We equip physiotherapy rooms and fit each machine to the room and to our own control cabinet.
We need a continuous passive motion machine that bends and straightens one knee while the patient lies relaxed on a mat.

1. Volume is ten a year. The cost aim is EUR 2,500 each, with any tooling included and our cabinet excluded.
2. It moves a leg of up to 13.5 kg: thigh 8.5 kg, shank and foot 5 kg.
3. It gives 67 degrees of knee travel, covering at least 25 to 80 degrees of flexion. One full bend and return takes 45 s or less. The cabinet sets slower speeds.
4. It works against 20 N m of stiffness at the knee, where the cabinet reverses it. If the software fails, the machine itself must call for a stop before 40 N m.
5. If power is lost, the leg stays where it is.
6. The knee's angle is known at switch-on, without a homing movement.
7. It holds calves up to 130 mm across. The calf support adjusts by at least 40 mm along the shin, and each place that holds the calf down takes a pull of 150 N.
8. It is at most 1,000 mm long and 200 mm wide, so that the other leg can lie beside it. Fixed parts at the hip end stay under 70 mm high. One person carries it, so it weighs at most 13 kg.
9. Our cabinet supplies 12 V DC, and 3.3 V for sensors, 20 W at most in all, through one cable with a 14-contact GX20 plug. It reads 3.3 V signals and switches the motor through one relay for each direction. No mains may reach the machine.
10. No finger may be crushed between a travelling part and the end of its travel (25 mm gap, ISO 13854).
11. It runs indoors in sessions of one hour. The calf support must wipe clean.

**Design reasoning**

**1. Keep the motor off the knee**

A motor on the knee pivot needs no linkage. It would have to give about 39 N m (section 3) and carry a moving cable. The bare pivots already make the frame 174 mm wide, which leaves 13 mm a side within the 200 mm limit. No gearmotor fits there.

I put the drive on the floor, under and beyond the calf. A carriage pushes two drive bars, and these lift a thigh frame at the knee. No cable runs on a moving link.

**2. Link lengths, and why the knee does not go straight**

- The thigh link is 265 mm and the drive bar 375 mm. The hip pivot is 45 mm above the floor, and the carriage pivot is 63 mm above that.
- Carriage travel from 410 to 610 mm from the hip gives 90.1 to 22.6 degrees of flexion.
- The links lock in line at √(640² − 63²) = 637 mm. The metal stop is at 617 mm.
- A straight knee would need 634 mm. The lever there is only 30 mm, so 20 N m alone would take about 660 N. I give up full extension.

**3. Force at the carriage**

The knee's lever on the carriage is 265 × 375 × sin(flexion + 11.2 degrees) / x. That is 238 mm flexed and 91 mm extended. The extended end governs:

- Stiffness: 20 N m / 0.0905 m = 221 N.
- Weight: 13.5 kg is 132 N. Taken wholly at the knee, which rises 1.60 mm per mm of carriage, it needs 212 N.
- Together: 433 N, equal to 433 × 0.0905 = 39 N m at the knee.

**4. Ball screw, not belt or plain screw**

- A belt on a 20 mm pulley lets the leg turn the motor with 212 N × 10 mm × 0.65 / 49 = 28 mN m. Brush friction and cogging are estimated at 6 mN m, so the leg would fall without a brake.
- A trapezoidal screw at 35% efficiency needs about 2.3 A, or 28 W. The supply gives 20 W.
- A 16 × 5 ball screw at 90% efficiency needs about 1.3 A. Back-driving is 212 × 5 / 2π × 0.9 × 0.65 / 49 = 2 mN m, so I fit no brake.

A 12 V size 775 motor with a 49:1 planetary gearhead drives the screw through a jaw coupling. Limited to 1.6 A, it gives 650 N. That is the load case for the frame.

**5. Measure the thrust where it leaves the screw**

Stalled at 14 A, this motor would push with nearly 9 kN, so the thrust must be measured. Two 6001 bearings sit in a housing that slides in the fixed block. Two load cells tie the housing's cap to that block and carry all the thrust: 650 / 2 = 325 N each, of their 500 N. The coupling has end play, so no thrust bypasses them. The hip-end bearing floats.

A guard on the sensor board compares thrust with position and releases that direction's relay without software. When flexing near mid-stroke, for instance, it trips at 175 N × 0.192 m = 34 N m, the leg's weight included.

**6. Stop the carriage a finger short of the blocks**

Four MGN9C sliders run on two rails. The carriage pivot is 54 mm above the screw, so at 650 N the tilt loads each slider with 650 × 54 / (2 × 29.5) = 595 N.

The carriage stops with 25 mm left to either bearing block. The stopping happens elsewhere: small dogs run in lanes 5.5 mm wide and meet sunken polyurethane buffers, then metal.

**7. Bars narrow at the base, wide at the leg**

The bars are 25 × 5 stainless 304. They stand 38 mm off centre at hip and carriage, to suit a 115 mm base, and joggle outward for the leg. With 650 N on the carriage at the extended end, a thigh bar carries 325 / cos 25.8° = 361 N on a 39.5 mm offset: 14.3 N m / 104 mm³ = 137 MPa, about two thirds of yield. Flexed, the same push against a knee held down would give 325 / cos 71.2° = 1,008 N and bend the bar. There the frame relies on the guard, which trips at 116 N.

Each pivot is a bronze bush on a clamped steel sleeve. At the hip the pressure is 361 / (12 × 6.6) = 5 MPa.

Without padding the thigh would lie on bare steel. Each cradle therefore carries 8 mm of foam under 1 mm of vinyl, from shoulder to shoulder. This lifts the thigh by 9 mm at most.

**8. Lift the calf support off the drive bar**

A pad in line with the drive bar would run into the channel when flexed. The 12 mm square calf rails therefore rise 11.2 degrees from it. Each rail pivots on one screw, and a second screw's head rests on the bar's top edge. A welded lug holds that second screw down when a strap pulls up.

A strap pull of 150 N acts 245 mm beyond the rest screw: 18.4 N m a rail / 252 mm³ = 73 MPa. The slot is weaker: each 2.75 mm strip beside it bends with 29 N × 46 mm / 15.1 mm³ = 88 MPa, and the pull along it adds about 21 MPa. That is still about half of yield.

The pad slides 45 mm in the rails' slots, up to a dowel.

The straps are webbing with a smooth coat, closed by cam buckles, because dirt stays in hook and loop tape. Steel can't be sewn, so each buckle comes on a tab of coated webbing, folded round its upper bar. The tab is sewn to the inner tongue, which lies between the buckle and the leg. The outer tongue's free end is tucked under the pad, but it reaches there only round calves of up to about 95 mm. Round 130 mm the way is about 418 mm and the tongue 338 mm, so about 100 mm hang loose beyond the buckle.

**9. A base that one person can lift**

A 10 mm steel plate weighs 8.1 kg and takes the machine to about 17 kg. Acrylic 20 mm thick weighs 2.5 kg. Aluminium 10 mm thick weighs about the same and could be tapped directly. I choose acrylic because it is not cold against the other leg and needs no coating. The price is five steel nut plates, since its own threads should not carry thrust.

**10. Sensing and leads**

- A membrane strip under the carriage gives the angle at switch-on. It has 250 mm active for a 200 mm stroke.
- Limit switches trip 2 mm beyond each end.
- The switch and strip leads lie in a duct in the bed and pass under the fixed block. All leads meet at the sensor board above the motor, or at the socket in the end plate.

**Making, at ten a year**

A EUR 10,000 mould spread over five years would add EUR 200 a machine, so nothing is moulded.

- Laser and brake: walls, bridges, cover strip, motor cover, end plate, bars, cradles. Holes stay clear of bends. Pivot bores are reamed after welding.
- Milled 6061-T6: bed, blocks, carriage, yoke, forks. The bed's seats are all cut in one set-up.
- Turned: bushes, sleeves, spacer, posts.
- Routed: base, pad board, foam. The pad cover is vinyl pulled over the foam and glued under the board. Where it leaves the board bare, the wood is varnished. On the cradles, foam and vinyl are glued to the steel.
- Bought: gearmotor, ball screw, rails, bearings, coupling, load cells, switches, position strip, connectors, buckles, fasteners.

**Assembly and service**

1. Lay the nut plates in the base and screw on the bed. Fit strip, buffers, switches and rails.
2. Build carriage, screw and bearing blocks as one spindle and lower it in. Tighten each block with the carriage run up to it.
3. Slide in the gearmotor on its bracket. Fit shelf, sensor board and end plate.
4. Fit channel walls, yoke, cover strip and motor cover.
5. Fit the hip forks. Glue foam and vinyl to the cradles. Pin the thigh frame at the hip, the drive bars at the carriage, then both at the knee.
6. Fit calf rails, pad and straps.

The motor cover comes off with four screws, and so does the cover strip.

**Check against the brief**

1. Ten a year: met, no moulds. Cost: not costed. Sheet work, standard drive parts and the lack of moulds serve it, but parts prices and shop hours must be added up against EUR 2,500 before release.
2. 13.5 kg leg: met by calculation. Its weight takes at most 212 N, at the extended end, where the guard trips at 362 N.
3. Travel: met, 67.5 degrees, from 22.6 to 90.1. Cycle: 40 s at 10 mm/s. The motor then turns at 5,880 of its 6,000 rpm, so speed under load is to be tested.
4. 20 N m, and a stop before 40 N m: to be tested. With the leg's weight spread over cradles and pad, flexing from the extended end takes about 316 N. The guard trips at 362 N there, which leaves little for friction and the frame's own weight. Both must be added to the sum before release, and the guard's limit raised there if they don't fit; 40 N m would be 40 / 0.0905 = 442 N.
5. Leg stays on power loss: to be tested. It relies on motor friction.
6. Angle at switch-on: met, the strip's 250 mm cover the 214 mm between the metal stops.
7. Calf size and setting: met. The straps reach round 150 mm and the pad moves 45 mm. Strap pull: the rails take it at about 110 MPa, beside their slots; the hold of the buckles on the coated straps, of the tabs' seams and of the straps' screw holes is to be tested at 150 N.
8. Size: met, 922 × 174 mm with the knee flexed, and 60 mm high at the hip end. Mass: about 11.7 kg, an estimate to be weighed. The missing bellows and covers have to fit into the remaining 1.3 kg.
9. Supply: met, 1.6 A × 12 V = 19.2 W for the motor and about 0.2 W for the sensors, low voltage only, through one 14-pin GX20 socket. Signals are 3.3 V, and each direction's relay coil returns by its own pin.
10. Finger gap: not yet secured. The 25 mm drawn at both metal stops is the limit itself, and a block can sit 0.05 mm nearer in its groove. The tolerances must be added up and the blocks set further apart by as much.
11. One-hour sessions: to be tested for motor heat; the end plate is vented. Wiping clean: met, the calf support shows only vinyl, coated straps and metal, and underneath also varnished wood and a plastic glide.

Trade-offs I accept:

- The knee is never fully straightened.
- The thigh link has one length, and the leg lies above the machine's knee pivot, so it slides a little on its supports.

**Pinched fingers**

Guarding between the ends of travel is missed. The channel is open beside its cover strip, and the wedges between bars at the pivots are unguarded. A strap's free end that hangs loose or slips out could be drawn in as well, so a loop of coated webbing, slid over both tongues, must hold it. Bellows before and behind the yoke must close the channel, and covers the wedges, within the 13 mm left a side. Their folded length and shape have to be worked out, and their drag has to be tested against the guard at both ends, since flexing trips it at 362 N extended but at 116 N flexed.

The model that follows has no bellows, covers or strap loops. This holds up its release, because it can hurt someone.

design.py (build123d, millimetres) builds the pieces and their assembly, and ends with product, the parts list, where each made piece names the folder of its shop programs. Its other words: bodies: what moves as one, the first standing still; joins: how the copies of a body hold; joints: a tree, each at 0 in the pose drawn; stops: copies that meet at the end of a range; loops: pins that close a linkage; couples: gears, screws, belts and cables; followers: pushed along until they touch; cables: drawn only; order: each copy with the way it comes from, and how far; show: about six seconds of the product at work; carries: the load of its use; yearly: how many are made in a year; spec: the ratings, loads, sizes and flows of such a product; drives: what moves each axis; tools: tool points with their payload; unit: two parts of one bought reducer or screw. Part 1 of 3:

FILE: design.py
"""Knee exercise machine (continuous passive motion): a ball screw drives an offset slider-crank.

x runs from the hip pivot A to the motor, z up. B is the knee pivot, C the pivot on the carriage.
The controller stands in a cabinet of its own; the machine ends at its socket.
"""
from math import acos, atan2, cos, degrees, hypot, radians, sin, tan

from build123d import *


# ---- Linkage
THIGH, SHANK = 265, 375
HIP_Z, RISE = 45, 63  # A above the floor, C above A
FLEXED, EXTENDED = 410, 610
TRIP, OVERRUN = 2, 5  # from there to where a limit switch trips (+-1.4; the braked drive runs on under 1), and to the buffers
GIVE, FINGER = 2, 25  # the buffers give so far, then metal meets metal; carriage and block are still a finger's gap of ISO 13854 apart
CARRIAGE_X = 504
CALF_OFFSET = 11.2  # calf rails against the line B-C

# ---- Fasteners
PITCH = {2: 0.4, 3: 0.5, 4: 0.7, 5: 0.8, 6: 1, 8: 1.25}
CLEAR = {2: 2.4, 3: 3.4, 4: 4.5, 5: 5.5, 6: 6.6, 8: 8.2}
CAP_HEAD = {3: (5.5, 2.5), 4: (7, 3), 5: (8.5, 4), 6: (10, 5), 8: (13, 6)}  # diameter, key
BUTTON_HEAD = {5: (9.5, 2.75, 3), 6: (10.5, 3.3, 4)}  # diameter, height, key
NUT = {4: (7, 3.2), 6: (10, 5.2), 8: (13, 6.8)}  # flats, height
NYLON_RING = {6: 1.8, 8: 2.4}
HEX_HEAD = {8: 5.3}
WASHER = {4: (4.3, 9, 0.8), 8: (8.4, 16, 1.6)}
COUNTERSINK = {4: 9, 5: 11.2}  # ISO 10642
RUN_OUT = 3  # pitches drilled beyond a blind thread

# ---- Base of clear acrylic
BASE_X0, BASE_L, BASE_W, BASE_T = -16, 900, 115, 20
BASE_X1 = BASE_X0 + BASE_L
BASE_THREAD = 13
WINDOW, WINDOW_AT = (16, 12, 3), (220, -23)
# Forks and bed clamp the acrylic against steel nut plates, so a screw takes up whatever the thickness is; dowels back up the friction that passes the thrust.
# M4 at 1 N m puts 5 MPa on the acrylic and holds a fork with 1500 N; M5 at 2 N m puts 3.5 MPa on it and holds the bed with 3600 N
SHEET_SCATTER = 2.4  # of cast sheet, ISO 7823-1: all depths count from the top face, and the plates stay inside the thinnest sheet
GRIP, NUT_PLATE_T, NUT_PLATE_R, RECESS_PLAY = 12, 5, 5, 1
NUT_RECESS, RECESS_R = BASE_T - GRIP, NUT_PLATE_R + RECESS_PLAY
BED_PLATE, BED_PITCH = (20, 64), 44
PIN_D, PIN_L, PIN_SEAT, PIN_HOLE, PIN_SLOT = 6, 18, 5.97, 6.1, 8  # the slot, at the bed's hip end, lets the acrylic grow with heat

# ---- Bars and their pivots
BAR_W, BAR_T, BAR_R = 25, 5, 7
NARROW_Y, THIGH_Y = 38, 77.5  # middles of the bars at A and C, and of the thigh bar at B
THIGH_JOGGLE, DRIVE_JOGGLE = (41, 74), (305, 335)
SIDE_GAP, END_PLAY = 1, 0.2
SLEEVE_L, SLEEVE_D = BAR_T + 2 * SIDE_GAP, 11.91  # runs 0.05 free once the pressed bush has closed in
DRIVE_Y = THIGH_Y - BAR_T - SIDE_GAP
BUSH_BORE, BUSH_SEAT, BUSH_PRESS, BUSH_FLANGE_D = 12, 14, 0.05, 18
BUSH_FLANGE, BUSH_L = SIDE_GAP - END_PLAY, SLEEVE_L - 2 * END_PLAY
LEAD_IN = 0.3
FORK_L, FORK_W, FORK_FOOT, FORK_LUG = 30, 38, 8, 6
FORK_GAP = SLEEVE_L + 0.1  # the bolt draws the lugs onto the sleeve
FORK_HOLES = [(x, y) for x in (-8.5, 8.5) for y in (-14, 14)]
REBATE_X, REBATE_Y = FORK_L / 2 + RECESS_PLAY, NARROW_Y - FORK_W / 2 - RECESS_PLAY  # for each fork's nut plate, open to the base's end and side
CRADLE_W, CRADLE_T, CRADLE_TOP, CRADLE_AT = 38, 3, 53, (97, 183)
CRADLE_SHOULDER, CRADLE_SLOPE, CRADLE_HOLLOW, CRADLE_R = 62, 45, 80, 4
THIGH_FOAM = 8  # on each cradle, under a cover as thick as the calf pad's

# ---- Calf support: u along the rails from their pivot screws
RAIL_PIVOT = (48, 2.5)  # on the drive bar
CALF_RAIL, CALF_U0, CALF_U1 = 12, -12, 420
LUG_T = 2  # welded inside the drive bar, it ties the rest screw down when the straps pull
CALF_Y = DRIVE_Y - BAR_T / 2 - LUG_T - CALF_RAIL / 2
REST_RISE = BAR_W / 2 + CAP_HEAD[6][0] / 2 - RAIL_PIVOT[1]  # the rest screw's head lies on the bar
REST_U, REST_RUN = REST_RISE / sin(radians(CALF_OFFSET)), REST_RISE / tan(radians(CALF_OFFSET))
SLOT_U0, SLOT_U1, SLOT_W = 275, 413, 6.5
SLIDE_U, SLIDE_L, SLIDE_W, SLIDE_H, SLIDE_LEG, SLIDE_TOP = 387, 80, 38, 17, 3, 4
SLIDE_CLAMPS, SLIDE_FIXINGS, SLIDE_REACH = (-20, 20), (-20, 20), 29  # fixings to the pad
NUT_STRIP = (56, 6, 10)  # one for both clamp screws of a side, so that a key alone sets the pad
PAD_SETTING, DOWEL_D, DOWEL_SEAT = 45, 4, 3.97  # a dowel across the slot stops the pad 9 short of the knee's nuts
DOWEL_U = SLIDE_U + SLIDE_CLAMPS[0] - PAD_SETTING - (6 + DOWEL_D) / 2
PAD_U0, PAD_L, PAD_W, PAD_H, PAD_CORNER, PAD_EDGE = 9, 420, 124, 42, 11, 9
PAD_U, PAD_Z = PAD_U0 + PAD_L / 2, CALF_RAIL / 2 + SLIDE_TOP
HIDE, WRAP, PLY_T = 1, 15, 12  # cover, its fold under the board, board
FOAM_T = PAD_H - PLY_T - HIDE
TEE_BARREL, TEE_FLANGE, TEE_RECESS = (5.5, 8), (15, 1), (16, 1.2)  # tee nut M4
TEE_Z = PLY_T - TEE_RECESS[1]
GLIDE_U, GLIDE_L, GLIDE_HOLES, GLIDE_PLAY, KEEPER_T = 105, 24, (-40, 40), 0.3, 3  # glide and keeper enclose the rails beside the upper strap
GLIDE_H, GLIDE_WEB = SLIDE_TOP + CALF_RAIL + GLIDE_PLAY, 2 * (CALF_Y - GLIDE_PLAY) - CALF_RAIL
STRAP_U, STRAP_W, STRAP_T = (71, 322), 28, 1.5
STRAP_SLOPE, STRAP_CROWN, STRAP_KNEE, STRAP_ROOT, STRAP_FIX = 13, 150, 12, 28, 38  # root and fixing
STRAP_TIP_Z, TAIL_Y, TAIL_DIP, TAIL_R = 3, (53, 43, -52), 4.5, 4  # the inner tongue's end; the outer one's tail, tucked under the pad
BUCKLE_W, BUCKLE_L, BUCKLE_T, BUCKLE_CAM = 35, 18, 1.6, (14, 4)  # its plate lies between the tongues, its cam outside them
BUCKLE_BAR, BUCKLE_TAB = (5, 0.6), 17  # the upper bar's lower edge and thickness, and the upper end of the tab folded round it
BUCKLE_Y, BUCKLE_Z = -(PAD_W / 2 + STRAP_T + 0.1), 15  # on the inner tongue, near its end

# ---- Channel and covers
WALL_X0, WALL_L, WALL_Y, WALL_TOP, WALL_T, WALL_LIP = 304, 426, 40, 63, 1.2, 7
FLANGE_Y, FLANGE_SCREW_Y = 55, 49
NEAR_SCREWS, FAR_SCREWS = (21, 216, 411), (21, 133, 263, 394)
BRIDGE_X, BRIDGE_W, BRIDGE_T, BRIDGE_R, BRIDGE_FOOT, BRIDGE_TOP = (322, 714), 20, 3, 4, 31, 88
STRIP_X0, STRIP_L, STRIP_W, STRIP_H, STRIP_T, STRIP_SCREW_Y = 316, 414, 56, 9, 1.5, 11
STRIP_HOLES = [(x - STRIP_X0, y) for x in BRIDGE_X for y in (-STRIP_SCREW_Y, STRIP_SCREW_Y)]
POST_D, POST_L = 7, STRIP_H - STRIP_T
COVER_X0, COVER_TOP, COVER_T, COVER_SCREWS = 730.5, 112, 1, (7, 137)
COVER_L = BASE_X1 - COVER_X0
END_X, END_T, END_GAP, END_FOOT, END_SCREW = 878, 3, 0.6, 26, (-15, 30)
END_R, END_TOP = WALL_Y - COVER_T - END_GAP, COVER_TOP - COVER_T - END_GAP - BASE_T
VENT, VENT_Z, VENT_Y = (36, 4), 34, (-24, -12, 0, 12, 24)
SOCKET_Z, SOCKET_HOLE = 92, 20.2  # panel hole of a GX20 socket
MOTOR_PLUG, MOTOR_PLUG_Y, MOTOR_PLUG_Z = (5.2, 10.2, 22), -31.5, 63  # XT30, on the end plate

# ---- Screw axis
AXIS_Z, SEAT_Z = 54, 27
AXIS_H = AXIS_Z - SEAT_Z
SCREW_D, LEAD, BALL_D = 16, 5, 3.2  # ball screw 1605
FLOAT_X, FIXED_X = 346, 677
BLOCK_T, BLOCK_W, BLOCK_H = 12, 62, 46
FLOAT_BEARING, FIXED_BEARING = (10, 26, 8), (12, 28, 8)  # 6000-2RS and a pair of 6001-2RS
LIP_T, LIP_D, BOSS, BOSS_R, CAP_T, CAP_SPIGOT = 2, 23, 38, 5, 4, 1.5
BOSS_END = LIP_T + 2 * FIXED_BEARING[2] + CAP_SPIGOT  # the cap lies on the housing, so its screws can't dish it under the load cells; the seat is bored as deep as its pair measures
CAP_HOLES = [(y, z) for y in (-14, 14) for z in (-14, 14)]
NOSE_D, NOSE_PLAY, NOSE_FLOAT = 32, 0.07, 0.5  # the bearing housing is a greased sliding fit in the fixed block, also once that is screwed down, so that the load cells carry all the thrust
NOSE_L = BLOCK_T + NOSE_FLOAT
CELL_Y, CELL_D, CELL_HUB, CELL_STUDS, CELL_THREAD = 26, 12, (7, 1), (6, 9), 7  # two load cells tie the bearing cap to the fixed block
CELL_L = BOSS_END - BLOCK_T
FOOT_SCREW_Y, FOOT_CBORE = 20, (9, 7.5)
FLOAT_CBORE = (FOOT_CBORE[0], 36)  # the floating block's screws bear below its seat, so they don't pinch the outer ring, which must slide
GREASE_HOLE, GREASE_D = (BLOCK_T / 2, 0, BLOCK_H - AXIS_H), 4  # in the fixed block's top
JOURNAL_X = FIXED_X + LIP_T
SPACER_X, SPACER_L, SPACER_D, SPACER_BORE = JOURNAL_X + 2 * FIXED_BEARING[2], 6, 16.5, 12.1
LOCKNUT = (19, 23, 7)  # flats, corners, height
SCREW_X0, STUB_X, SCREW_X1, STUB_D, FLAT = FLOAT_X - 24, FIXED_X + 32, FIXED_X + 44, 10, 4.5  # machined ends of the screw
FLOAT_SHOULDER = FLOAT_X - 2
COUPLING_X, COUPLING_D, HUB_L, SPIDER_L = FIXED_X + 48, 25, 10, 10
BRACKET_X, BRACKET_T, BRACKET_H, BRACKET_NECK, EAR_H, EAR_Y = FIXED_X + 64, 10, 51, 43, 14, 26.5
GEAR_D, GEAR_L, GEAR_PILOT, GEAR_PCD, GEAR_SHAFT_L, RATIO = 42, 46, 25, 35, 22, 49  # 42 mm planetary gearhead
GEAR_HOLES = [(GEAR_PCD / 2 * cos(radians(a)), GEAR_PCD / 2 * sin(radians(a))) for a in (45, 135, 225, 315)]
GEAR_CBORE = (7.5, 4.5)
MOTOR_D, MOTOR_L, ENCODER_D, ENCODER_L, TAB_Y = 42, 66, 24, 12, 16  # can motor 775
GEAR_X = BRACKET_X + BRACKET_T
MOTOR_X, ENCODER_X = GEAR_X + GEAR_L, GEAR_X + GEAR_L + MOTOR_L
BED_X0, BED_W, BED_T, SEAT_PLAY = 316, 75, 8, 0.05
BED_L = GEAR_X + 6 - BED_X0
BED_PINS, DUCT_PLATE = [(326, 0), (722, 0)], (510, -6)  # the middles of the nut plates: two lie across, one along
BED_SCREWS = [(x, y + v) for x, y in BED_PINS for v in (-BED_PITCH / 2, BED_PITCH / 2)]
DUCT_SCREWS = [(DUCT_PLATE[0] + u, DUCT_PLATE[1]) for u in (-BED_PITCH / 2, BED_PITCH / 2)]
BLOCK_SCREWS = [(x, y) for x in (FLOAT_X - BLOCK_T / 2, FIXED_X + BLOCK_T / 2) for y in (-FOOT_SCREW_Y, FOOT_SCREW_Y)]
BRACKET_SCREWS = [(BRACKET_X + BRACKET_T / 2, y) for y in (-EAR_Y, EAR_Y)]
DUCTS, DUCT_Z, DUCT_R = ((356, 714, 22), (356, 671, 42)), 24, 6.5  # from, to, width: the wires' way under the fixed block, and the room for switches and position strip
GUIDE_X, GUIDE_Y, GUIDE_L, GUIDE_W, GUIDE_H, GUIDE_PITCH = 508, 27, 295, 9, 6.5, 20  # profile rail MGN9
GUIDE_SCREWS = [(GUIDE_X + GUIDE_PITCH * k, y) for y in (-GUIDE_Y, GUIDE_Y) for k in range(-7, 8, 2)]
SLIDER_L, SLIDER_W, SLIDER_H, SLIDER_THREAD = 28.9, 20, 10, 3  # slider MGN9C
SLIDER_HOLES = [(x, y) for x in (-5, 5) for y in (-7.5, 7.5)]
SLIDERS = [(x, y) for y in (-GUIDE_Y, GUIDE_Y) for x in (-17.5, 12)]
CLIP_X, CLIP_Y, CLIP, CLIP_WALL, WIRE_D = (420, 475, 530, 585), -18.3, (12, 5, 3.2), 0.8, 1.3

# ---- Carriage: x from C, z from the screw's axis
CAR_X0, CAR_X1 = FLOAT_X + FINGER - (FLEXED - OVERRUN - GIVE), FIXED_X - FINGER - (EXTENDED + OVERRUN + GIVE)
CAR_W, CAR_TOP, CAR_FOOT_W, CAR_FOOT_T, CAR_KEEL_W, CAR_KEEL = 62, 20, 75, 5.5, 33.8, -20  # foot and keel
CAR_SEAT = SLIDER_H - AXIS_H
CAR_HOLES = [(x + u, y + v) for x, y in SLIDERS for u, v in SLIDER_HOLES]
CAR_CBORE, CAR_BORE, CAR_RECESS = 5.8, 20, 50
BALLNUT_D, BALLNUT_L, BALLNUT_FLANGE, BALLNUT_FLATS, BALLNUT_T, BALLNUT_PCD = 28, 42, 48, 40, 10, 38  # nut SFU1605
BALLNUT_X = CAR_X1 - BALLNUT_T - 3  # the heads of its screws end short of the carriage's toes
BALLNUT_HOLES = [(BALLNUT_PCD / 2 * cos(radians(a)), BALLNUT_PCD / 2 * sin(radians(a))) for a in (45, 135, 225, 315)]
BALLNUT_THREAD = 11.5
YOKE_T, YOKE_LUG, YOKE_SEAT, YOKE_BOTTOM, YOKE_TOP, YOKE_HEAD, YOKE_CHAMFER = 20, 7, 18, 13, 30, 11, 5
YOKE_IN = NARROW_Y + SLEEVE_L / 2
YOKE_PIVOT = HIP_Z + RISE - AXIS_Z
YOKE_SCREW_Y, YOKE_CBORE, YOKE_THREAD = 19.5, (9.5, 5.5), 11

# ---- End stops: a dog under each toe runs in a lane between rail and wall, too narrow for a finger, and the buffers lie sunk in the lanes' ends
LANE_Y, LANE_RELIEF = 32, 4
DOG_L, DOG_Y, DOG_Z = 8, LANE_Y + 0.5, BASE_T + 0.5 - AXIS_Z
DOG_X0 = CAR_X1 - DOG_L
BUFFER = (10, BED_W / 2 - LANE_Y, 5)  # 150 N/mm each
BUFFER_FACES = (FLEXED - OVERRUN + DOG_X0, EXTENDED + OVERRUN + CAR_X1)
LEDGE_Z = SEAT_Z - BUFFER[2]  # a buffer lies on a ledge, whose face is the metal stop

# ---- Limit switches and position strip: they lie flat in the bed's duct, and a cam under the keel passes them
SWITCH_Y, SWITCH_T, SWITCH_HOLES, SWITCH_TAGS = -7, 6.4, (-4.75, 4.75), (-8, 0, 8)  # a subminiature switch
TAG_SLEEVE = (7.7, 3.8, 2.4)  # from the holes, high, wide: a tag with its soldered joint, in heat-shrink tube; the sliders pass it at 2.3
SWITCH_Z = DUCT_Z + SWITCH_T / 2
LEVER_PIVOT, LEVER_L, LEVER_FREE, ROLLER, ROLLER_LIFT = (7.9, -8), 14.5, 24, (4.8, 3.2), 2.6
CAM_Y0, CAM_Y1 = SWITCH_Y + 13.3, CAR_KEEL_W / 2  # from the switch's holes its roller trips at 14.5 +-0.8 and is solid at 12.6
CAM_Z, RAMP_Y, RAMP_L = DUCT_Z + 2 - AXIS_Z, CAM_Y0 + 7.2, 12.5  # ramps of 30 degrees
CAM_OUTLINE = [(CAR_X0 + RAMP_L, CAM_Y0), (BALLNUT_X - RAMP_L, CAM_Y0), (BALLNUT_X, RAMP_Y), (BALLNUT_X, CAM_Y1), (CAR_X0, CAM_Y1), (CAR_X0, RAMP_Y)]
SWITCH_LEAD = 3.4  # the ramp's crest has passed the switch's middle by this when it trips
SWITCH_X = (FLEXED - TRIP + CAM_OUTLINE[0][0] + SWITCH_LEAD, EXTENDED + TRIP + CAM_OUTLINE[1][0] - SWITCH_LEAD)
SWITCH_SCREWS = [(x + u, SWITCH_Y) for x in SWITCH_X for u in SWITCH_HOLES]
WIPER_X, WIPER_Y, WIPER_L, WIPER_HOLE = -5, (CAM_Y0 + CAM_Y1) / 2, 5, 8
POT_X, POT, POT_TAIL = (FLEXED + EXTENDED) / 2 + WIPER_X, (262, 9.5, 0.5), 20  # membrane potentiometer, 250 active

# ---- Sensor board on its shelf
PCB_X, PCB_L, PCB_W, PCB_T = 797, 80, 58, 1.6
PCB_HOLES = [(x, y) for x in (-23, 23) for y in (-24, 24)]
SHELF_T, SHELF_R, SHELF_SCREW_Y, SHELF_THREAD, STANDOFF_D, STANDOFF_L = 3, 4, 18, 6, 4.2, 8
SHELF_Z = SEAT_Z + BRACKET_H
SHELF_X0, SHELF_X1 = BRACKET_X - PCB_X, PCB_L / 2
SHELF_HOLES = [(SHELF_X0 + BRACKET_T / 2, y) for y in (-SHELF_SCREW_Y, SHELF_SCREW_Y)]
PCB_Z = SHELF_Z + STANDOFF_L
PLUG_PITCH, PLUG_DEPTH, PLUG_H = 2.5, 11.5, 6.1  # JST XH, side entry
PLUGS = {"J1": (12, 1, -7.5), "J2": (4, 1, 17), "J3": (2, -1, -10), "J4": (2, -1, -1.5), "J5": (3, -1, 8.5), "J6": (4, -1, -21), "J7": (4, -1, 21)}  # ways, edge, y

# ---- Holes of the base and of the pad's board
FORKS = [(0, -NARROW_Y), (0, NARROW_Y)]
HIP_SCREWS = [(x + u, y + v) for x, y in FORKS for u, v in FORK_HOLES]
WALL_SCREWS = [(WALL_X0 + x, -FLANGE_SCREW_Y) for x in NEAR_SCREWS] + [(WALL_X0 + x, FLANGE_SCREW_Y) for x in FAR_SCREWS]
HOOD_SCREWS = [(COVER_X0 + x, s * FLANGE_SCREW_Y) for x in COVER_SCREWS for s in (-1, 1)]
END_SCREWS = [(END_X + END_SCREW[0], s * END_SCREW[1]) for s in (-1, 1)]
SLIDE_SCREWS = [(SLIDE_U + u, s * (CALF_Y + CALF_RAIL / 2 - SLIDE_REACH)) for s in (-1, 1) for u in SLIDE_FIXINGS]
GLIDE_SCREWS = [(GLIDE_U, y) for y in GLIDE_HOLES]
STRAP_SCREWS = [(u, s * STRAP_FIX) for u in STRAP_U for s in (-1, 1)]

UP, DOWN = (Align.CENTER, Align.CENTER, Align.MIN), (Align.CENTER, Align.CENTER, Align.MAX)
PX, NX, PY, NY, PZ, NZ = (1, 0, 0), (-1, 0, 0), (0, 1, 0), (0, -1, 0), (0, 0, 1), (0, 0, -1)


def linkage(x):
    """With C at x: the thigh's angle above level, and the drive bar's below it."""
    span = hypot(x, RISE)
    thigh = atan2(RISE, x) + acos((THIGH**2 + span**2 - SHANK**2) / (2 * THIGH * span))
    return degrees(thigh), degrees(atan2(THIGH * sin(thigh) - RISE, x - THIGH * cos(thigh)))


THIGH_ANGLE, DRIVE_ANGLE = linkage(CARRIAGE_X)
KNEE = (THIGH * cos(radians(THIGH_ANGLE)), 0, HIP_Z + THIGH * sin(radians(THIGH_ANGLE)))


# ---------------------------------------------------------------- Features
def facing(point, way):
    """A place on a face that looks along way."""
    return Plane(point, x_dir=PY if way in (PX, NX) else PX, z_dir=way).location


def holes(points, way, d, depth):
    with Locations(*[facing(p, way) for p in points]):
        Cylinder(d / 2, depth, align=DOWN, mode=Mode.SUBTRACT)


def tapped(points, way, size, depth):
    holes(points, way, size, depth)
    holes(points, way, size - PITCH[size], depth + RUN_OUT * PITCH[size])


def sunk(points, way, d, across):
    """A 90 degree countersink or lead-in at the mouth of a hole."""
    with Locations(*[facing(p, way) for p in points]):
        Cone(d / 2, across / 2, (across - d) / 2, align=DOWN, mode=Mode.SUBTRACT)


def block(x, y, z, mode=Mode.ADD):
    with Locations((min(x), min(y), min(z))):
        Box(abs(x[1] - x[0]), abs(y[1] - y[0]), abs(z[1] - z[0]), align=Align.MIN, mode=mode)


def rod(d, x0, x1, mode=Mode.ADD):
    with Locations(facing((x0, 0, 0), PX)):
        Cylinder(d / 2, x1 - x0, align=UP, mode=mode)


def both(size):
    return -size / 2, size / 2


def turned(points):
    """The half section (r, z) of a round piece."""
    with BuildSketch(Plane.XZ) as half:
        with BuildLine():
            Polyline(*points, close=True)
        make_face()
    return half.sketch


def bends(corners, t):
    """The straights and bends of a strip whose middle line has these corners (a, b, inside radius).
    A straight is (start, end); a bend is (centre, start, angle, inside radius), to the left if the angle is positive."""
    points = [Vector(*c[:2]) for c in corners]
    straights, turns, start = [], [], points[0]
    for before, here, after, corner in zip(points, points[1:], points[2:], corners[1:]):
        come, go = (here - before).normalized(), (after - here).normalized()
        angle, radius = degrees(atan2(come.cross(go).Z, come.dot(go))), corner[2] + t / 2
        setback = radius * tan(radians(abs(angle)) / 2)
        entry = here - come * setback
        if turns and (entry - start).length < 1e-6:
            turns[-1] = (*turns[-1][:2], turns[-1][2] + angle, corner[2])
        else:
            straights.append((start, entry))
            turns.append((entry + come.rotate(Axis.Z, 90 if angle > 0 else -90) * radius, entry, angle, corner[2]))
        start = here + go * setback
    return [*straights, (start, points[-1])], turns


def strip(plane, corners, t):
    """The section of a bent strip."""
    straights, turns = bends(corners, t)
    across = [(q - p).normalized().rotate(Axis.Z, 90) * (t / 2) for p, q in straights]
    with BuildSketch(plane) as section:
        with BuildLine():
            for side in (-1, 1):
                for (p, q), n in zip(straights, across):
                    Line(p + n * side, q + n * side)
                for (centre, entry, angle, _), n in zip(turns, across):
                    ThreePointArc(*[centre + (entry + n * side - centre).rotate(Axis.Z, angle * k / 2) for k in range(3)])
            for end, n in ((straights[0][0], across[0]), (straights[-1][1], across[-1])):
                Line(end - n, end + n)
        make_face()
    return section.sketch


def mirrored(half):
    return [(-c[0], *c[1:]) for c in half[::-1] if c[0]] + half


# ---------------------------------------------------------------- Base, channel and covers
BED_RECESS = [size + 2 * RECESS_PLAY for size in BED_PLATE]
BASE_HOLES = ((CLEAR[4], HIP_SCREWS), (CLEAR[6], BED_SCREWS + DUCT_SCREWS), (PIN_HOLE, FORKS + BED_PINS[1:]))  # the bed's screws have room for the acrylic's growth


def make_base():
    with BuildPart() as base:
        block((BASE_X0, BASE_X1), both(BASE_W), (0, BASE_T))
        for d, places in BASE_HOLES:
            holes([(x, y, BASE_T) for x, y in places], PZ, d, BASE_T)
        with BuildSketch():
            with Locations((BASE_X0, -BASE_W / 2), (BASE_X0, BASE_W / 2)):
                RectangleRounded(2 * (REBATE_X - BASE_X0), BASE_W - 2 * REBATE_Y, RECESS_R)
            with Locations(*BED_PINS):
                RectangleRounded(*BED_RECESS, RECESS_R)
            with Locations(DUCT_PLATE):
                RectangleRounded(*BED_RECESS, RECESS_R, rotation=90)
        extrude(amount=NUT_RECESS, mode=Mode.SUBTRACT)
        tapped([(x, y, BASE_T) for x, y in WALL_SCREWS + HOOD_SCREWS + END_SCREWS], PZ, 3, BASE_THREAD)
        with BuildSketch():
            with Locations(WINDOW_AT):
                RectangleRounded(*WINDOW)
            with Locations(BED_PINS[0]):
                SlotOverall(PIN_SLOT, PIN_HOLE)
        extrude(amount=BASE_T, mode=Mode.SUBTRACT)
    return base.part


BED_PLATE_HOLES = [(0, y) for y in both(BED_PITCH)]


def nut_plate(size, places, d):
    with BuildPart() as plate:
        with BuildSketch():
            RectangleRounded(*size, NUT_PLATE_R)
        extrude(amount=NUT_PLATE_T)
        holes([(x, y, NUT_PLATE_T) for x, y in places], PZ, d, NUT_PLATE_T)
    return plate.part


def make_fork_nut_plate():
    return nut_plate((FORK_L, FORK_W), FORK_HOLES, 4)


def make_bed_nut_plate():
    return nut_plate(BED_PLATE, BED_PLATE_HOLES, 5)


def wall_line(side):
    web, foot, top = WALL_Y - WALL_T / 2, WALL_T / 2, WALL_TOP - BASE_T - WALL_T / 2
    return [(side * FLANGE_Y, foot), (side * web, foot, WALL_T), (side * web, top, WALL_T), (side * (WALL_Y - WALL_LIP), top)]


def wall(side, screws):
    with BuildPart() as sheet:
        extrude(strip(Plane.YZ, wall_line(side), WALL_T), WALL_L, dir=PX)
        holes([(x, side * FLANGE_SCREW_Y, WALL_T) for x in screws], PZ, CLEAR[3], WALL_T)
    return sheet.part


def make_near_wall():
    return wall(-1, NEAR_SCREWS)


def make_far_wall():
    return wall(1, FAR_SCREWS)


BRIDGE_LINE = mirrored([(WALL_Y + BRIDGE_T / 2, -BRIDGE_T / 2, BRIDGE_R), (WALL_Y + BRIDGE_T / 2, BRIDGE_FOOT - BRIDGE_TOP)])
BRIDGE_HOLES = [(0, -STRIP_SCREW_Y, 0), (0, STRIP_SCREW_Y, 0)]


def make_bridge():
    with BuildPart() as bridge:
        extrude(strip(Plane.YZ, BRIDGE_LINE, BRIDGE_T), BRIDGE_W / 2, dir=PX, both=True)
        holes(BRIDGE_HOLES, PZ, 3, BRIDGE_T)
    return bridge.part


STRIP_LINE = mirrored([((STRIP_W - STRIP_T) / 2, STRIP_H - STRIP_T / 2, STRIP_T), ((STRIP_W - STRIP_T) / 2, 0)])


def make_cover_strip():
    with BuildPart() as cover:
        extrude(strip(Plane.YZ, STRIP_LINE, STRIP_T), STRIP_L, dir=PX)
        holes([(x, y, STRIP_H) for x, y in STRIP_HOLES], PZ, CLEAR[3], STRIP_T)
    return cover.part


def make_strip_post():
    with BuildPart() as post:
        Cylinder(POST_D / 2, POST_L, align=UP)
        Hole(CLEAR[3] / 2)
    return post.part


COVER_LINE = mirrored([(WALL_Y - COVER_T / 2, COVER_TOP - BASE_T - COVER_T / 2, WALL_Y - COVER_T), (WALL_Y - COVER_T / 2, COVER_T / 2, COVER_T), (FLANGE_Y, COVER_T / 2)])
COVER_HOLES = [(x - COVER_X0, y, COVER_T) for x, y in HOOD_SCREWS]


def make_motor_cover():
    with BuildPart() as cover:
        extrude(strip(Plane.YZ, COVER_LINE, COVER_T), COVER_L, dir=PX)
        holes(COVER_HOLES, PZ, CLEAR[3], COVER_T)
    return cover.part


END_LINE = [(-END_FOOT, END_T / 2), (END_T / 2, END_T / 2, END_T), (END_T / 2, END_TOP)]
END_HOLES = [(x - END_X, y, END_T) for x, y in END_SCREWS]


def make_end_plate():
    with BuildPart() as plate:
        extrude(strip(Plane.XZ, END_LINE, END_T), END_R, dir=PY, both=True)
        with BuildSketch(Plane.YZ):
            Rectangle(2 * END_R, END_TOP - END_R, align=(Align.CENTER, Align.MIN))
            with Locations((0, END_TOP - END_R)):
                Circle(END_R)
            with Locations(*[(y, VENT_Z) for y in VENT_Y]):
                SlotOverall(*VENT, rotation=90, mode=Mode.SUBTRACT)
        extrude(amount=END_FOOT, both=True, mode=Mode.INTERSECT)
        holes([(END_T, 0, SOCKET_Z - BASE_T)], PX, SOCKET_HOLE, END_T)
        holes(END_HOLES, PZ, CLEAR[3], END_T)
    return plate.part


# ---------------------------------------------------------------- Screw axis
def on_bed(places, z):
    return [(x - BED_X0, y, z) for x, y in places]


BED_SEAT, DUCT_FLOOR = SEAT_Z - BASE_T, DUCT_Z - BASE_T
# The blocks float 0.25 sideways in their grooves, and are tightened with the carriage run up to each; the motor bracket sits between two shoulders
BED_GROOVES = [(x0 - BED_X0 - SEAT_PLAY, x1 - BED_X0 + SEAT_PLAY) for x0, x1 in ((FLOAT_X - BLOCK_T, FLOAT_X), (FIXED_X, FIXED_X + BLOCK_T))]
BRACKET_SEAT_X, BRACKET_SEAT_W, BRACKET_SEAT_R = BRACKET_X - 6 - BED_X0, BLOCK_W + 2 * SEAT_PLAY, 5
BED_LAND = GUIDE_Y - GUIDE_W / 2  # the rails butt on the edges of this land
BED_DUCTS = [(((x0 + x1) / 2 - BED_X0, 0), (x1 - x0, width)) for x0, x1, width in DUCTS]
BED_LANES = [((BUFFER_FACES[0] - back - BED_X0, BUFFER_FACES[1] + back - BED_X0), z - BASE_T) for back, z in ((BUFFER[0], LEDGE_Z), (GIVE, BASE_T))]  # ends, floor
BED_HOLES = (on_bed(BED_SCREWS, BED_T), on_bed(DUCT_SCREWS, DUCT_FLOOR))
BED_THREADS = {2: on_bed(SWITCH_SCREWS, DUCT_FLOOR), 3: on_bed(GUIDE_SCREWS, BED_SEAT), 5: on_bed(BLOCK_SCREWS + BRACKET_SCREWS, BED_SEAT)}


def make_bed():
    with BuildPart() as bed:
        block((0, BED_L), both(BED_W), (0, BED_T))
        for groove in BED_GROOVES:
            block(groove, both(BED_W), (BED_SEAT, BED_T), Mode.SUBTRACT)
        for side in (-1, 1):
            block((BED_GROOVES[0][1], BED_GROOVES[1][0]), (side * BED_LAND, side * BED_W / 2), (BED_SEAT, BED_T), Mode.SUBTRACT)
        with BuildSketch(Plane.XY.offset(BED_SEAT)):
            with Locations((BED_L, 0)):
                RectangleRounded(2 * (BED_L - BRACKET_SEAT_X), BRACKET_SEAT_W, BRACKET_SEAT_R)
        extrude(amount=BED_T, mode=Mode.SUBTRACT)
        with BuildSketch(Plane.XY.offset(DUCT_FLOOR)):
            for middle, size in BED_DUCTS:
                with Locations(middle):
                    RectangleRounded(*size, DUCT_R)
        extrude(amount=BED_T, mode=Mode.SUBTRACT)
        for (x0, x1), floor in BED_LANES:
            for side in (-1, 1):
                block((x0, x1), (side * LANE_Y, side * BED_W / 2), (floor, BED_T), Mode.SUBTRACT)
                holes([(x, side * LANE_Y, BED_T) for x in (x0 + LANE_RELIEF / 2, x1 - LANE_RELIEF / 2)], PZ, LANE_RELIEF, BED_T - floor)
        holes(on_bed(BED_PINS, BED_T), PZ, PIN_SEAT, BED_T)
        for points in BED_HOLES:
            holes(points, PZ, CLEAR[5], BED_T)
            sunk(points, PZ, CLEAR[5], COUNTERSINK[5])
        for size, points in BED_THREADS.items():
            holes(points, PZ, size, BED_T)
    return bed.part


def make_buffer():
    with BuildPart() as buffer:
        Box(*BUFFER, align=UP)
    return buffer.part


def foot_holes(side):
    return [(side * BLOCK_T / 2, y, BLOCK_H - AXIS_H) for y in (-FOOT_SCREW_Y, FOOT_SCREW_Y)]


def cell_holes(x):
    return [(x, y, 0) for y in (-CELL_Y, CELL_Y)]


def bearing_block(side, bore, counterbore):
    """What both blocks share. The inner face lies at x = 0, the screw's axis at z = 0."""
    low, high = sorted((0, side * BLOCK_T))
    block((low, high), both(BLOCK_W), (-AXIS_H, BLOCK_H - AXIS_H))
    holes(foot_holes(side), PZ, CLEAR[5], BLOCK_H)
    holes(foot_holes(side), PZ, *counterbore)
    rod(bore, low, high, Mode.SUBTRACT)
    sunk([(high, 0, 0)], PX, bore, bore + 2 * LEAD_IN)


def make_floating_block():
    with BuildPart() as body:
        bearing_block(-1, FLOAT_BEARING[1], FLOAT_CBORE)
    return body.part


def make_fixed_block():
    with BuildPart() as body:
        bearing_block(1, NOSE_D, FOOT_CBORE)
        tapped(cell_holes(BLOCK_T), PX, 4, CELL_THREAD)
        holes([GREASE_HOLE], PZ, GREASE_D, BLOCK_H - AXIS_H)
    return body.part


def make_bearing_housing():
    with BuildPart() as housing:
        rod(NOSE_D - NOSE_PLAY, 0, NOSE_L)
        chamfer(housing.faces().sort_by(Axis.X)[0].edges(), LEAD_IN)
        with BuildSketch(Plane.YZ.offset(NOSE_L)):
            RectangleRounded(BOSS, BOSS, BOSS_R)
        extrude(amount=BOSS_END - NOSE_L)
        rod(LIP_D, 0, LIP_T, Mode.SUBTRACT)
        rod(FIXED_BEARING[1], LIP_T, BOSS_END, Mode.SUBTRACT)
        sunk([(BOSS_END, 0, 0)], PX, FIXED_BEARING[1], FIXED_BEARING[1] + 2 * LEAD_IN)
        holes([(BOSS_END, y, z) for y, z in CAP_HOLES], PX, 3, BOSS_END - NOSE_L)
    return housing.part


SPIGOT_D = FIXED_BEARING[1] - 0.2


def make_bearing_cap():
    with BuildPart() as cap:
        with BuildSketch(Plane.YZ):
            RectangleRounded(BLOCK_W, BOSS, BOSS_R)
        extrude(amount=CAP_T)
        rod(SPIGOT_D, -CAP_SPIGOT, 0)
        rod(LIP_D, -CAP_SPIGOT, CAP_T, Mode.SUBTRACT)
        holes([(CAP_T, y, z) for y, z in CAP_HOLES], PX, CLEAR[3], CAP_T)
        holes(cell_holes(CAP_T), PX, CLEAR[4], CAP_T)
    return cap.part


def make_bearing_spacer():
    with BuildPart() as spacer:
        Cylinder(SPACER_D / 2, SPACER_L, align=UP)
        Hole(SPACER_BORE / 2)
    return spacer.part


BRACKET_TOP_HOLES = [(BRACKET_T / 2, y, BRACKET_H - AXIS_H) for _, y in SHELF_HOLES]
EAR_HOLES = [(x - BRACKET_X, y, EAR_H - AXIS_H) for x, y in BRACKET_SCREWS]


def make_motor_bracket():
    with BuildPart() as bracket:
        block((0, BRACKET_T), both(BRACKET_NECK), (-AXIS_H, BRACKET_H - AXIS_H))
        block((0, BRACKET_T), both(BLOCK_W), (-AXIS_H, EAR_H - AXIS_H))
        rod(GEAR_PILOT, 0, BRACKET_T, Mode.SUBTRACT)
        sunk([(BRACKET_T, 0, 0)], PX, GEAR_PILOT, GEAR_PILOT + 2 * LEAD_IN)
        holes([(0, y, z) for y, z in GEAR_HOLES], NX, CLEAR[4], BRACKET_T)
        holes([(0, y, z) for y, z in GEAR_HOLES], NX, *GEAR_CBORE)
        holes(EAR_HOLES, PZ, CLEAR[5], EAR_H)
        tapped(BRACKET_TOP_HOLES, PZ, 3, SHELF_THREAD)
    return bracket.part


CAR_FOOT = CAR_SEAT + CAR_FOOT_T
CAR_INNER_HOLES = [(x, y) for x, y in CAR_HOLES if abs(y) < GUIDE_Y]
NUT_BORE_END = BALLNUT_X + BALLNUT_T - BALLNUT_L - 1


def make_carriage():
    with BuildPart() as carriage:
        block((CAR_X0, BALLNUT_X), both(CAR_W), (CAR_SEAT, CAR_TOP))
        block((CAR_X0, CAR_X1), both(CAR_FOOT_W), (CAR_SEAT, CAR_FOOT))
        for side in (-1, 1):
            block((DOG_X0, CAR_X1), (side * DOG_Y, side * CAR_FOOT_W / 2), (DOG_Z, CAR_SEAT))
        block((CAR_X0, BALLNUT_X), both(CAR_KEEL_W), (CAR_KEEL, CAR_SEAT))
        with BuildSketch(Plane.XY.offset(CAM_Z)):
            Polygon(*CAM_OUTLINE, align=None)
        extrude(amount=CAR_KEEL - CAM_Z)
        block((BALLNUT_X, CAR_X1), both(CAR_RECESS), (CAR_SEAT, CAR_FOOT), Mode.SUBTRACT)
        block(both(YOKE_T + 2 * SEAT_PLAY), both(CAR_W), (YOKE_SEAT, CAR_TOP), Mode.SUBTRACT)
        rod(CAR_BORE, CAR_X0, BALLNUT_X, Mode.SUBTRACT)
        rod(BALLNUT_D, NUT_BORE_END, BALLNUT_X, Mode.SUBTRACT)
        sunk([(BALLNUT_X, 0, 0)], PX, BALLNUT_D, BALLNUT_D + 2 * LEAD_IN)
        tapped([(BALLNUT_X, y, z) for y, z in BALLNUT_HOLES], PX, 5, BALLNUT_THREAD)
        tapped([(0, y, YOKE_SEAT) for y in (-YOKE_SCREW_Y, YOKE_SCREW_Y)], PZ, 5, YOKE_THREAD)
        holes([(WIPER_X, WIPER_Y, CAM_Z)], NZ, DOWEL_SEAT, WIPER_HOLE)
        holes([(x, y, CAR_FOOT) for x, y in CAR_HOLES], PZ, CLEAR[3], CAR_FOOT_T)
        holes([(x, y, CAR_TOP) for x, y in CAR_INNER_HOLES], PZ, CAR_CBORE, CAR_TOP - CAR_FOOT)
    return carriage.part


YOKE_OUT, YOKE_CREST = YOKE_IN + YOKE_LUG, YOKE_PIVOT + YOKE_HEAD
YOKE_HOLES = [(0, y, YOKE_TOP) for y in (-YOKE_SCREW_Y, YOKE_SCREW_Y)]


def make_yoke():
    with BuildPart() as yoke:
        block(both(YOKE_T), (-YOKE_OUT, YOKE_OUT), (YOKE_BOTTOM, YOKE_CREST))
        chamfer(yoke.edges().filter_by(Axis.Y).group_by(Axis.Z)[-1], YOKE_CHAMFER)
        block(both(YOKE_T), (-YOKE_IN, YOKE_IN), (YOKE_TOP, YOKE_CREST), Mode.SUBTRACT)
        block(both(YOKE_T), both(CAR_W + 4 * SEAT_PLAY), (YOKE_BOTTOM, YOKE_SEAT), Mode.SUBTRACT)
        holes([(0, YOKE_OUT, YOKE_PIVOT)], PY, CLEAR[8], 2 * YOKE_OUT)
        holes(YOKE_HOLES, PZ, CLEAR[5], YOKE_TOP - YOKE_SEAT)
        holes(YOKE_HOLES, PZ, *YOKE_CBORE)
    return yoke.part


def make_board_shelf():
    with BuildPart() as shelf:
        block((SHELF_X0, SHELF_X1), both(PCB_W), (0, SHELF_T))
        fillet(shelf.edges().filter_by(Axis.Z), SHELF_R)
        holes([(x, y, SHELF_T) for x, y in PCB_HOLES], PZ, STANDOFF_D, SHELF_T)
        holes([(x, y, SHELF_T) for x, y in SHELF_HOLES], PZ, CLEAR[3], SHELF_T)
    return shelf.part


def make_sensor_board():
    with BuildPart() as board:
        Box(PCB_L, PCB_W, PCB_T, align=UP)
        with Locations(*PCB_HOLES):
            Hole(3.2 / 2)
    return board.part


# ---------------------------------------------------------------- Linkage
FORK_PIVOT, FORK_OUT = HIP_Z - BASE_T, FORK_GAP / 2 + FORK_LUG


def make_hip_fork():
    with BuildPart() as fork:
        Box(FORK_L, FORK_W, FORK_FOOT, align=UP)
        with BuildSketch(Plane.XZ):
            Rectangle(FORK_L, FORK_PIVOT, align=(Align.CENTER, Align.MIN))
            with Locations((0, FORK_PIVOT)):
                Circle(FORK_L / 2)
                Circle(CLEAR[8] / 2, mode=Mode.SUBTRACT)
        extrude(amount=FORK_OUT, both=True)
        block(both(FORK_L), both(FORK_GAP), (FORK_FOOT, FORK_PIVOT + FORK_L), Mode.SUBTRACT)
        holes([(x, y, FORK_FOOT) for x, y in FORK_HOLES], PZ, CLEAR[4], FORK_FOOT)
        holes([(0, 0, FORK_FOOT)], PZ, PIN_SEAT, FORK_FOOT)
    return fork.part


def bar_line(length, joggle, y0, y1):
    return [(-BAR_W / 2, y0), (joggle[0], y0, BAR_R), (joggle[1], y1, BAR_R), (length + BAR_W / 2, y1)]


def bar(line, length, bores):
    """A joggled flat bar with round ends, along x from its first pivot. bores: (x, z, diameter)."""
    with BuildPart() as link:
        extrude(strip(Plane.XY, line, BAR_T), BAR_W / 2, dir=PZ, both=True)
        with BuildSketch(Plane.XZ):
            with Locations((length / 2, 0)):
                SlotCenterToCenter(length, BAR_W)
            for x, z, d in bores:
                with Locations((x, z)):
                    Circle(d / 2, mode=Mode.SUBTRACT)
        extrude(amount=2 * THIGH_Y, both=True, mode=Mode.INTERSECT)
    return link.part


THIGH_LINE = bar_line(THIGH, THIGH_JOGGLE, 0, THIGH_Y - NARROW_Y)
THIGH_BORES = [(0, 0, BUSH_SEAT), (THIGH, 0, CLEAR[8])]
DRIVE_BORES = [(0, 0, BUSH_SEAT), (SHANK, 0, BUSH_SEAT), (*RAIL_PIVOT, CLEAR[6])]


def drive_line(side):
    return bar_line(SHANK, DRIVE_JOGGLE, 0, side * (NARROW_Y - DRIVE_Y))


def make_thigh_bar():
    return bar(THIGH_LINE, THIGH, THIGH_BORES)


def make_near_drive_bar():
    return bar(drive_line(-1), SHANK, DRIVE_BORES)


def make_far_drive_bar():
    return bar(drive_line(1), SHANK, DRIVE_BORES)


LUG_HOLES = [(0, 0), (REST_RUN, REST_RISE)]


def make_rail_lug():
    """Its x runs along the drive bar from the rail's pivot screw; its upper edge is flush with the rail's."""
    with BuildPart() as lug:
        with BuildSketch():
            Polygon(LUG_HOLES[0], (REST_RUN, 0), LUG_HOLES[1], align=None)
            offset(amount=CALF_RAIL / 2)
            with Locations(*LUG_HOLES):
                Circle(CLEAR[6] / 2, mode=Mode.SUBTRACT)
        extrude(amount=LUG_T)
    return lug.part


CRADLE_Y, CRADLE_Z = THIGH_Y + (BAR_T + CRADLE_T) / 2, CRADLE_TOP - CRADLE_T / 2
CRADLE_LINE = mirrored([(0, CRADLE_Z - CRADLE_SHOULDER * tan(radians(CRADLE_SLOPE)), CRADLE_HOLLOW), (CRADLE_SHOULDER, CRADLE_Z, CRADLE_R), (CRADLE_Y, CRADLE_Z, CRADLE_R), (CRADLE_Y, -BAR_W / 2)])


def make_cradle():
    with BuildPart() as cradle:
        extrude(strip(Plane.YZ, CRADLE_LINE, CRADLE_T), CRADLE_W / 2, dir=PX, both=True)
    return cradle.part


CRADLE_FLAT = CRADLE_Y - CRADLE_R - CRADLE_T / 2  # the shoulder's flat ends here


def cradle_layer(low, high, end, width):
    """A layer between two heights over the cradle's upper face, as far out as end."""
    rise, slope = (CRADLE_T + low + high) / 2, radians(CRADLE_SLOPE)
    line = mirrored([(0, CRADLE_Z - CRADLE_SHOULDER * tan(slope) + rise / cos(slope), CRADLE_HOLLOW - high),
                     (CRADLE_SHOULDER - rise * tan(slope / 2), CRADLE_Z + rise, CRADLE_R + CRADLE_T + low), (end, CRADLE_Z + rise)])
    with BuildPart() as layer:
        extrude(strip(Plane.YZ, line, high - low), width / 2, dir=PX, both=True)
    return layer.part


def make_thigh_foam():
    return cradle_layer(0, THIGH_FOAM, CRADLE_FLAT - HIDE, CRADLE_W - 2 * HIDE)


def make_thigh_cover():
    """It covers the foam's edges too, down to the steel."""
    with BuildPart() as cover:
        add(cradle_layer(0, THIGH_FOAM + HIDE, CRADLE_FLAT, CRADLE_W))
        add(cradle_layer(-HIDE, THIGH_FOAM, CRADLE_FLAT - HIDE, CRADLE_W - 2 * HIDE), mode=Mode.SUBTRACT)
    return cover.part


def make_bush():
    """The flange's underside lies at z = 0."""
    bore, seat, tip = BUSH_BORE / 2, (BUSH_SEAT + BUSH_PRESS) / 2, BUSH_FLANGE - BUSH_L
    with BuildPart() as bush:
        revolve(turned([(bore, tip), (seat - LEAD_IN, tip), (seat, tip + LEAD_IN), (seat, 0), (BUSH_FLANGE_D / 2, 0), (BUSH_FLANGE_D / 2, BUSH_FLANGE), (bore, BUSH_FLANGE)]), Axis.Z)
    return bush.part


def make_sleeve():
    with BuildPart() as sleeve:
        Cylinder(SLEEVE_D / 2, SLEEVE_L)
        chamfer(sleeve.edges().filter_by(GeomType.CIRCLE), LEAD_IN)
        Hole(CLEAR[8] / 2)
    return sleeve.part


# ---------------------------------------------------------------- Calf support
def make_calf_rail():
    with BuildPart() as rail:
        with BuildSketch(Plane.XZ):
            with Locations((CALF_U0, 0)):
                Rectangle(CALF_U1 - CALF_U0, CALF_RAIL, align=(Align.MIN, Align.CENTER))
            Circle(CLEAR[6] / 2, mode=Mode.SUBTRACT)
            with Locations((REST_U, 0)):
                Circle(6 / 2, mode=Mode.SUBTRACT)
            with Locations(((SLOT_U0 + SLOT_U1) / 2, 0)):
                SlotOverall(SLOT_U1 - SLOT_U0, SLOT_W, mode=Mode.SUBTRACT)
        extrude(amount=CALF_RAIL / 2, both=True)
        holes([(DOWEL_U, 0, CALF_RAIL / 2)], PZ, DOWEL_SEAT, CALF_RAIL)
    return rail.part


SLIDE_HOLES = [(u, -SLIDE_REACH, 0) for u in SLIDE_FIXINGS]
SLIDE_CLAMP_HOLES = [(u, SLIDE_LEG, -CALF_RAIL / 2) for u in SLIDE_CLAMPS]


def make_slide_block():
    """Its inside corner, the origin, lies on the rail's upper outer edge."""
    with BuildPart() as slide:
        block(both(SLIDE_L), (SLIDE_LEG - SLIDE_W, SLIDE_LEG), (0, SLIDE_TOP))
        block(both(SLIDE_L), (0, SLIDE_LEG), (SLIDE_TOP - SLIDE_H, 0))
        holes(SLIDE_CLAMP_HOLES, PY, CLEAR[6], SLIDE_LEG)
        holes(SLIDE_HOLES, NZ, CLEAR[4], SLIDE_TOP)
        sunk(SLIDE_HOLES, NZ, CLEAR[4], COUNTERSINK[4])
    return slide.part


NUT_STRIP_HOLES = [(u, NUT_STRIP[1] / 2, 0) for u in SLIDE_CLAMPS]


def make_nut_strip():
    with BuildPart() as nut:
        Box(*NUT_STRIP)
        holes(NUT_STRIP_HOLES, PY, 6, NUT_STRIP[1])
    return nut.part


def glide_plate(t):
    with BuildSketch() as plan:
        RectangleRounded(GLIDE_L, PAD_W, SHELF_R)
        with Locations(*[(0, y) for y in GLIDE_HOLES]):
            Circle(CLEAR[4] / 2, mode=Mode.SUBTRACT)
    extrude(plan.sketch, t)


def make_pad_glide():
    """Its ends lie on the rails, and its web runs between them."""
    with BuildPart() as glide:
        glide_plate(GLIDE_H)
        for side in (-1, 1):
            block(both(GLIDE_L), (side * GLIDE_WEB / 2, side * PAD_W / 2), (0, GLIDE_H - SLIDE_TOP), Mode.SUBTRACT)
    return glide.part


def make_pad_keeper():
    with BuildPart() as keeper:
        glide_plate(KEEPER_T)
    return keeper.part


CORE = (PAD_L - 2 * HIDE, PAD_W - 2 * HIDE, PAD_CORNER - HIDE)  # board and foam in plan
PANEL = (CORE[0] - 2 * WRAP, CORE[1] - 2 * WRAP, 3)  # what the cover's fold leaves bare
TEE_NUTS = SLIDE_SCREWS + GLIDE_SCREWS + STRAP_SCREWS
TEE_HOLES = [(u - PAD_U, y, PLY_T) for u, y in TEE_NUTS]


def cushion(plan, edge, z0, z1):
    with BuildPart() as body:
        with BuildSketch(Plane.XY.offset(z0)):
            RectangleRounded(*plan)
        extrude(amount=z1 - z0)
        fillet(body.edges().group_by(Axis.Z)[-1], edge)
    return body.part

def make_pad_board():
    with BuildPart() as board:
        with BuildSketch(Plane.XY.offset(HIDE)):
            RectangleRounded(*CORE)
        extrude(amount=PLY_T - HIDE)
        with BuildSketch():
            RectangleRounded(*PANEL)
        extrude(amount=HIDE)
        holes(TEE_HOLES, PZ, TEE_BARREL[0], PLY_T)
        holes(TEE_HOLES, PZ, *TEE_RECESS)
    return board.part


def make_pad_foam():
    return cushion(CORE, PAD_EDGE - HIDE, 0, FOAM_T)


def make_pad_cover():
    with BuildPart() as cover:
        add(cushion((PAD_L, PAD_W, PAD_CORNER), PAD_EDGE, 0, PAD_H))
        add(cushion(CORE, PAD_EDGE - HIDE, HIDE, PAD_H - HIDE), mode=Mode.SUBTRACT)
        with BuildSketch():
            RectangleRounded(*PANEL)
        extrude(amount=HIDE, mode=Mode.SUBTRACT)
    return cover.part


def strap_line(side, layer):
    """A tongue from under the pad, up one side, over the top and down the other; the outer one goes on under the pad, below the strap's screws.
    Opened out, the two reach 545 beyond the pad's lower edges: round a calf 150 across they overlap by 70, of which the buckle and its tab take 30."""
    slope, lap = tan(radians(STRAP_SLOPE)), layer * (STRAP_T + BUCKLE_T)
    y, knee = (PAD_W + STRAP_T) / 2 + 0.1 + lap, STRAP_KNEE + lap
    shoulder, under = PAD_H + HIDE + lap * (1 / cos(radians(STRAP_SLOPE)) - slope), -1.5 * STRAP_T - BUCKLE_T / 2
    tail = [(y, under, TAIL_R), (TAIL_Y[0], under, TAIL_R), (TAIL_Y[1], under - TAIL_DIP, TAIL_R), (TAIL_Y[2], under - TAIL_DIP)]
    return [(side * STRAP_ROOT, -STRAP_T / 2), (side * y, -STRAP_T / 2, STRAP_T), (side * y, shoulder, knee),
            (0, shoulder + y * slope, STRAP_CROWN + lap), (-side * y, shoulder, knee), *(tail if layer else [(-side * y, STRAP_TIP_Z)])]


def strap(side, layer):
    with BuildPart() as tongue:
        extrude(strip(Plane.YZ, strap_line(side, layer), STRAP_T), STRAP_W / 2, dir=PX, both=True)
        holes([(0, side * STRAP_FIX, 0)], PZ, CLEAR[4], STRAP_T)
    return tongue.part


def make_inner_strap():
    return strap(1, 0)


def make_outer_strap():
    return strap(-1, 1)


# ---------------------------------------------------------------- Bought units
BAR_FOLD = (BUCKLE_T - BUCKLE_BAR[1]) / 2  # webbing on either side of the buckle's bar


def make_buckle_tab():
    """Folded round the buckle's bar and sewn to the inner tongue above it; drawn as one layer."""
    with BuildPart() as tab:
        block(both(STRAP_W), (-BUCKLE_T, 0), (BUCKLE_BAR[0] - BAR_FOLD, BUCKLE_TAB))
        block(both(STRAP_W), (BAR_FOLD - BUCKLE_T, -BAR_FOLD), (BUCKLE_BAR[0], BUCKLE_L / 2), Mode.SUBTRACT)
    return tab.part


def make_buckle():
    """Its plate lies on y = 0, against the inner tongue; the outer one runs between plate and cam. Drawn closed, as one body."""
    cam, out = BUCKLE_T + STRAP_T, BUCKLE_T + STRAP_T + BUCKLE_CAM[1]
    with BuildPart() as buckle:
        block(both(BUCKLE_W), (-BUCKLE_T, 0), both(BUCKLE_L))
        block(both(STRAP_W + 2), (-BUCKLE_T, 0), (BUCKLE_BAR[0] - 2 * BAR_FOLD, BUCKLE_L / 2), Mode.SUBTRACT)
        block(both(BUCKLE_W), (BAR_FOLD - BUCKLE_T, -BAR_FOLD), (BUCKLE_BAR[0], BUCKLE_L / 2))
        for side in (-1, 1):
            block((side * (STRAP_W / 2 + 1), side * BUCKLE_W / 2), (-out, 0), both(BUCKLE_L))
        block(both(BUCKLE_W), (-out, -cam), both(BUCKLE_CAM[0]))
    return buckle.part


def make_ball_screw():
    """Rolled, with ends machined by its supplier; x = 0 at the hip end."""
    clip, shoulder, journal = FLOAT_SHOULDER - FLOAT_BEARING[2] - SCREW_X0, FLOAT_SHOULDER - SCREW_X0, JOURNAL_X - SCREW_X0
    turns = int((journal - shoulder) / LEAD) - 2
    with BuildPart() as turn:
        Cylinder(SCREW_D / 2, LEAD, align=UP)
        with BuildLine(mode=Mode.PRIVATE) as path:
            Helix(LEAD, LEAD, SCREW_D / 2 + 0.3)
        with BuildSketch(Plane(path.line @ 0, z_dir=path.line % 0)):
            Circle(BALL_D / 2)
        track = sweep(path=path.line, is_frenet=True, mode=Mode.PRIVATE)
        for k in (-1, 0, 1):
            add(Pos(0, 0, k * LEAD) * Rot(0, 0, 90) * track, mode=Mode.SUBTRACT)
    with BuildPart() as screw:
        rod(FLOAT_BEARING[0], 0, clip - 1.05)
        rod(8, clip - 1.05, clip)  # groove for DIN 6799 8
        rod(FLOAT_BEARING[0], clip, shoulder)
        rod(SCREW_D, shoulder, shoulder + LEAD)
        with Locations(*[facing((shoulder + LEAD * (k + 1), 0, 0), PX) for k in range(turns)]):
            add(turn.part)
        rod(SCREW_D, shoulder + LEAD * (turns + 1), journal)
        rod(FIXED_BEARING[0], journal, STUB_X - SCREW_X0)
        rod(STUB_D, STUB_X - SCREW_X0, SCREW_X1 - SCREW_X0)
        block((STUB_X + 2 - SCREW_X0, SCREW_X1 - SCREW_X0), both(STUB_D), (FLAT, STUB_D), Mode.SUBTRACT)
    return screw.part


def make_ball_nut():
    with BuildPart() as nut:
        rod(BALLNUT_FLANGE, 0, BALLNUT_T)
        block((0, BALLNUT_T), both(BALLNUT_FLANGE), both(BALLNUT_FLATS), Mode.INTERSECT)
        rod(BALLNUT_D - 0.03, BALLNUT_T - BALLNUT_L, 0)
        rod(SCREW_D + 0.1, -BALLNUT_L, BALLNUT_T, Mode.SUBTRACT)
        holes([(BALLNUT_T, y, z) for y, z in BALLNUT_HOLES + [(-BALLNUT_PCD / 2, 0), (BALLNUT_PCD / 2, 0)]], PX, CLEAR[5], BALLNUT_T)
    return nut.part


def guide_section(play):
    with BuildSketch(Plane.YZ) as section:
        Rectangle(GUIDE_W + 2 * play, GUIDE_H + play, align=(Align.CENTER, Align.MIN))
        with Locations((-GUIDE_W / 2, 4.5), (GUIDE_W / 2, 4.5)):
            Rectangle(1.6 - 2 * play, 1.6 - 2 * play, mode=Mode.SUBTRACT)
    return section.sketch
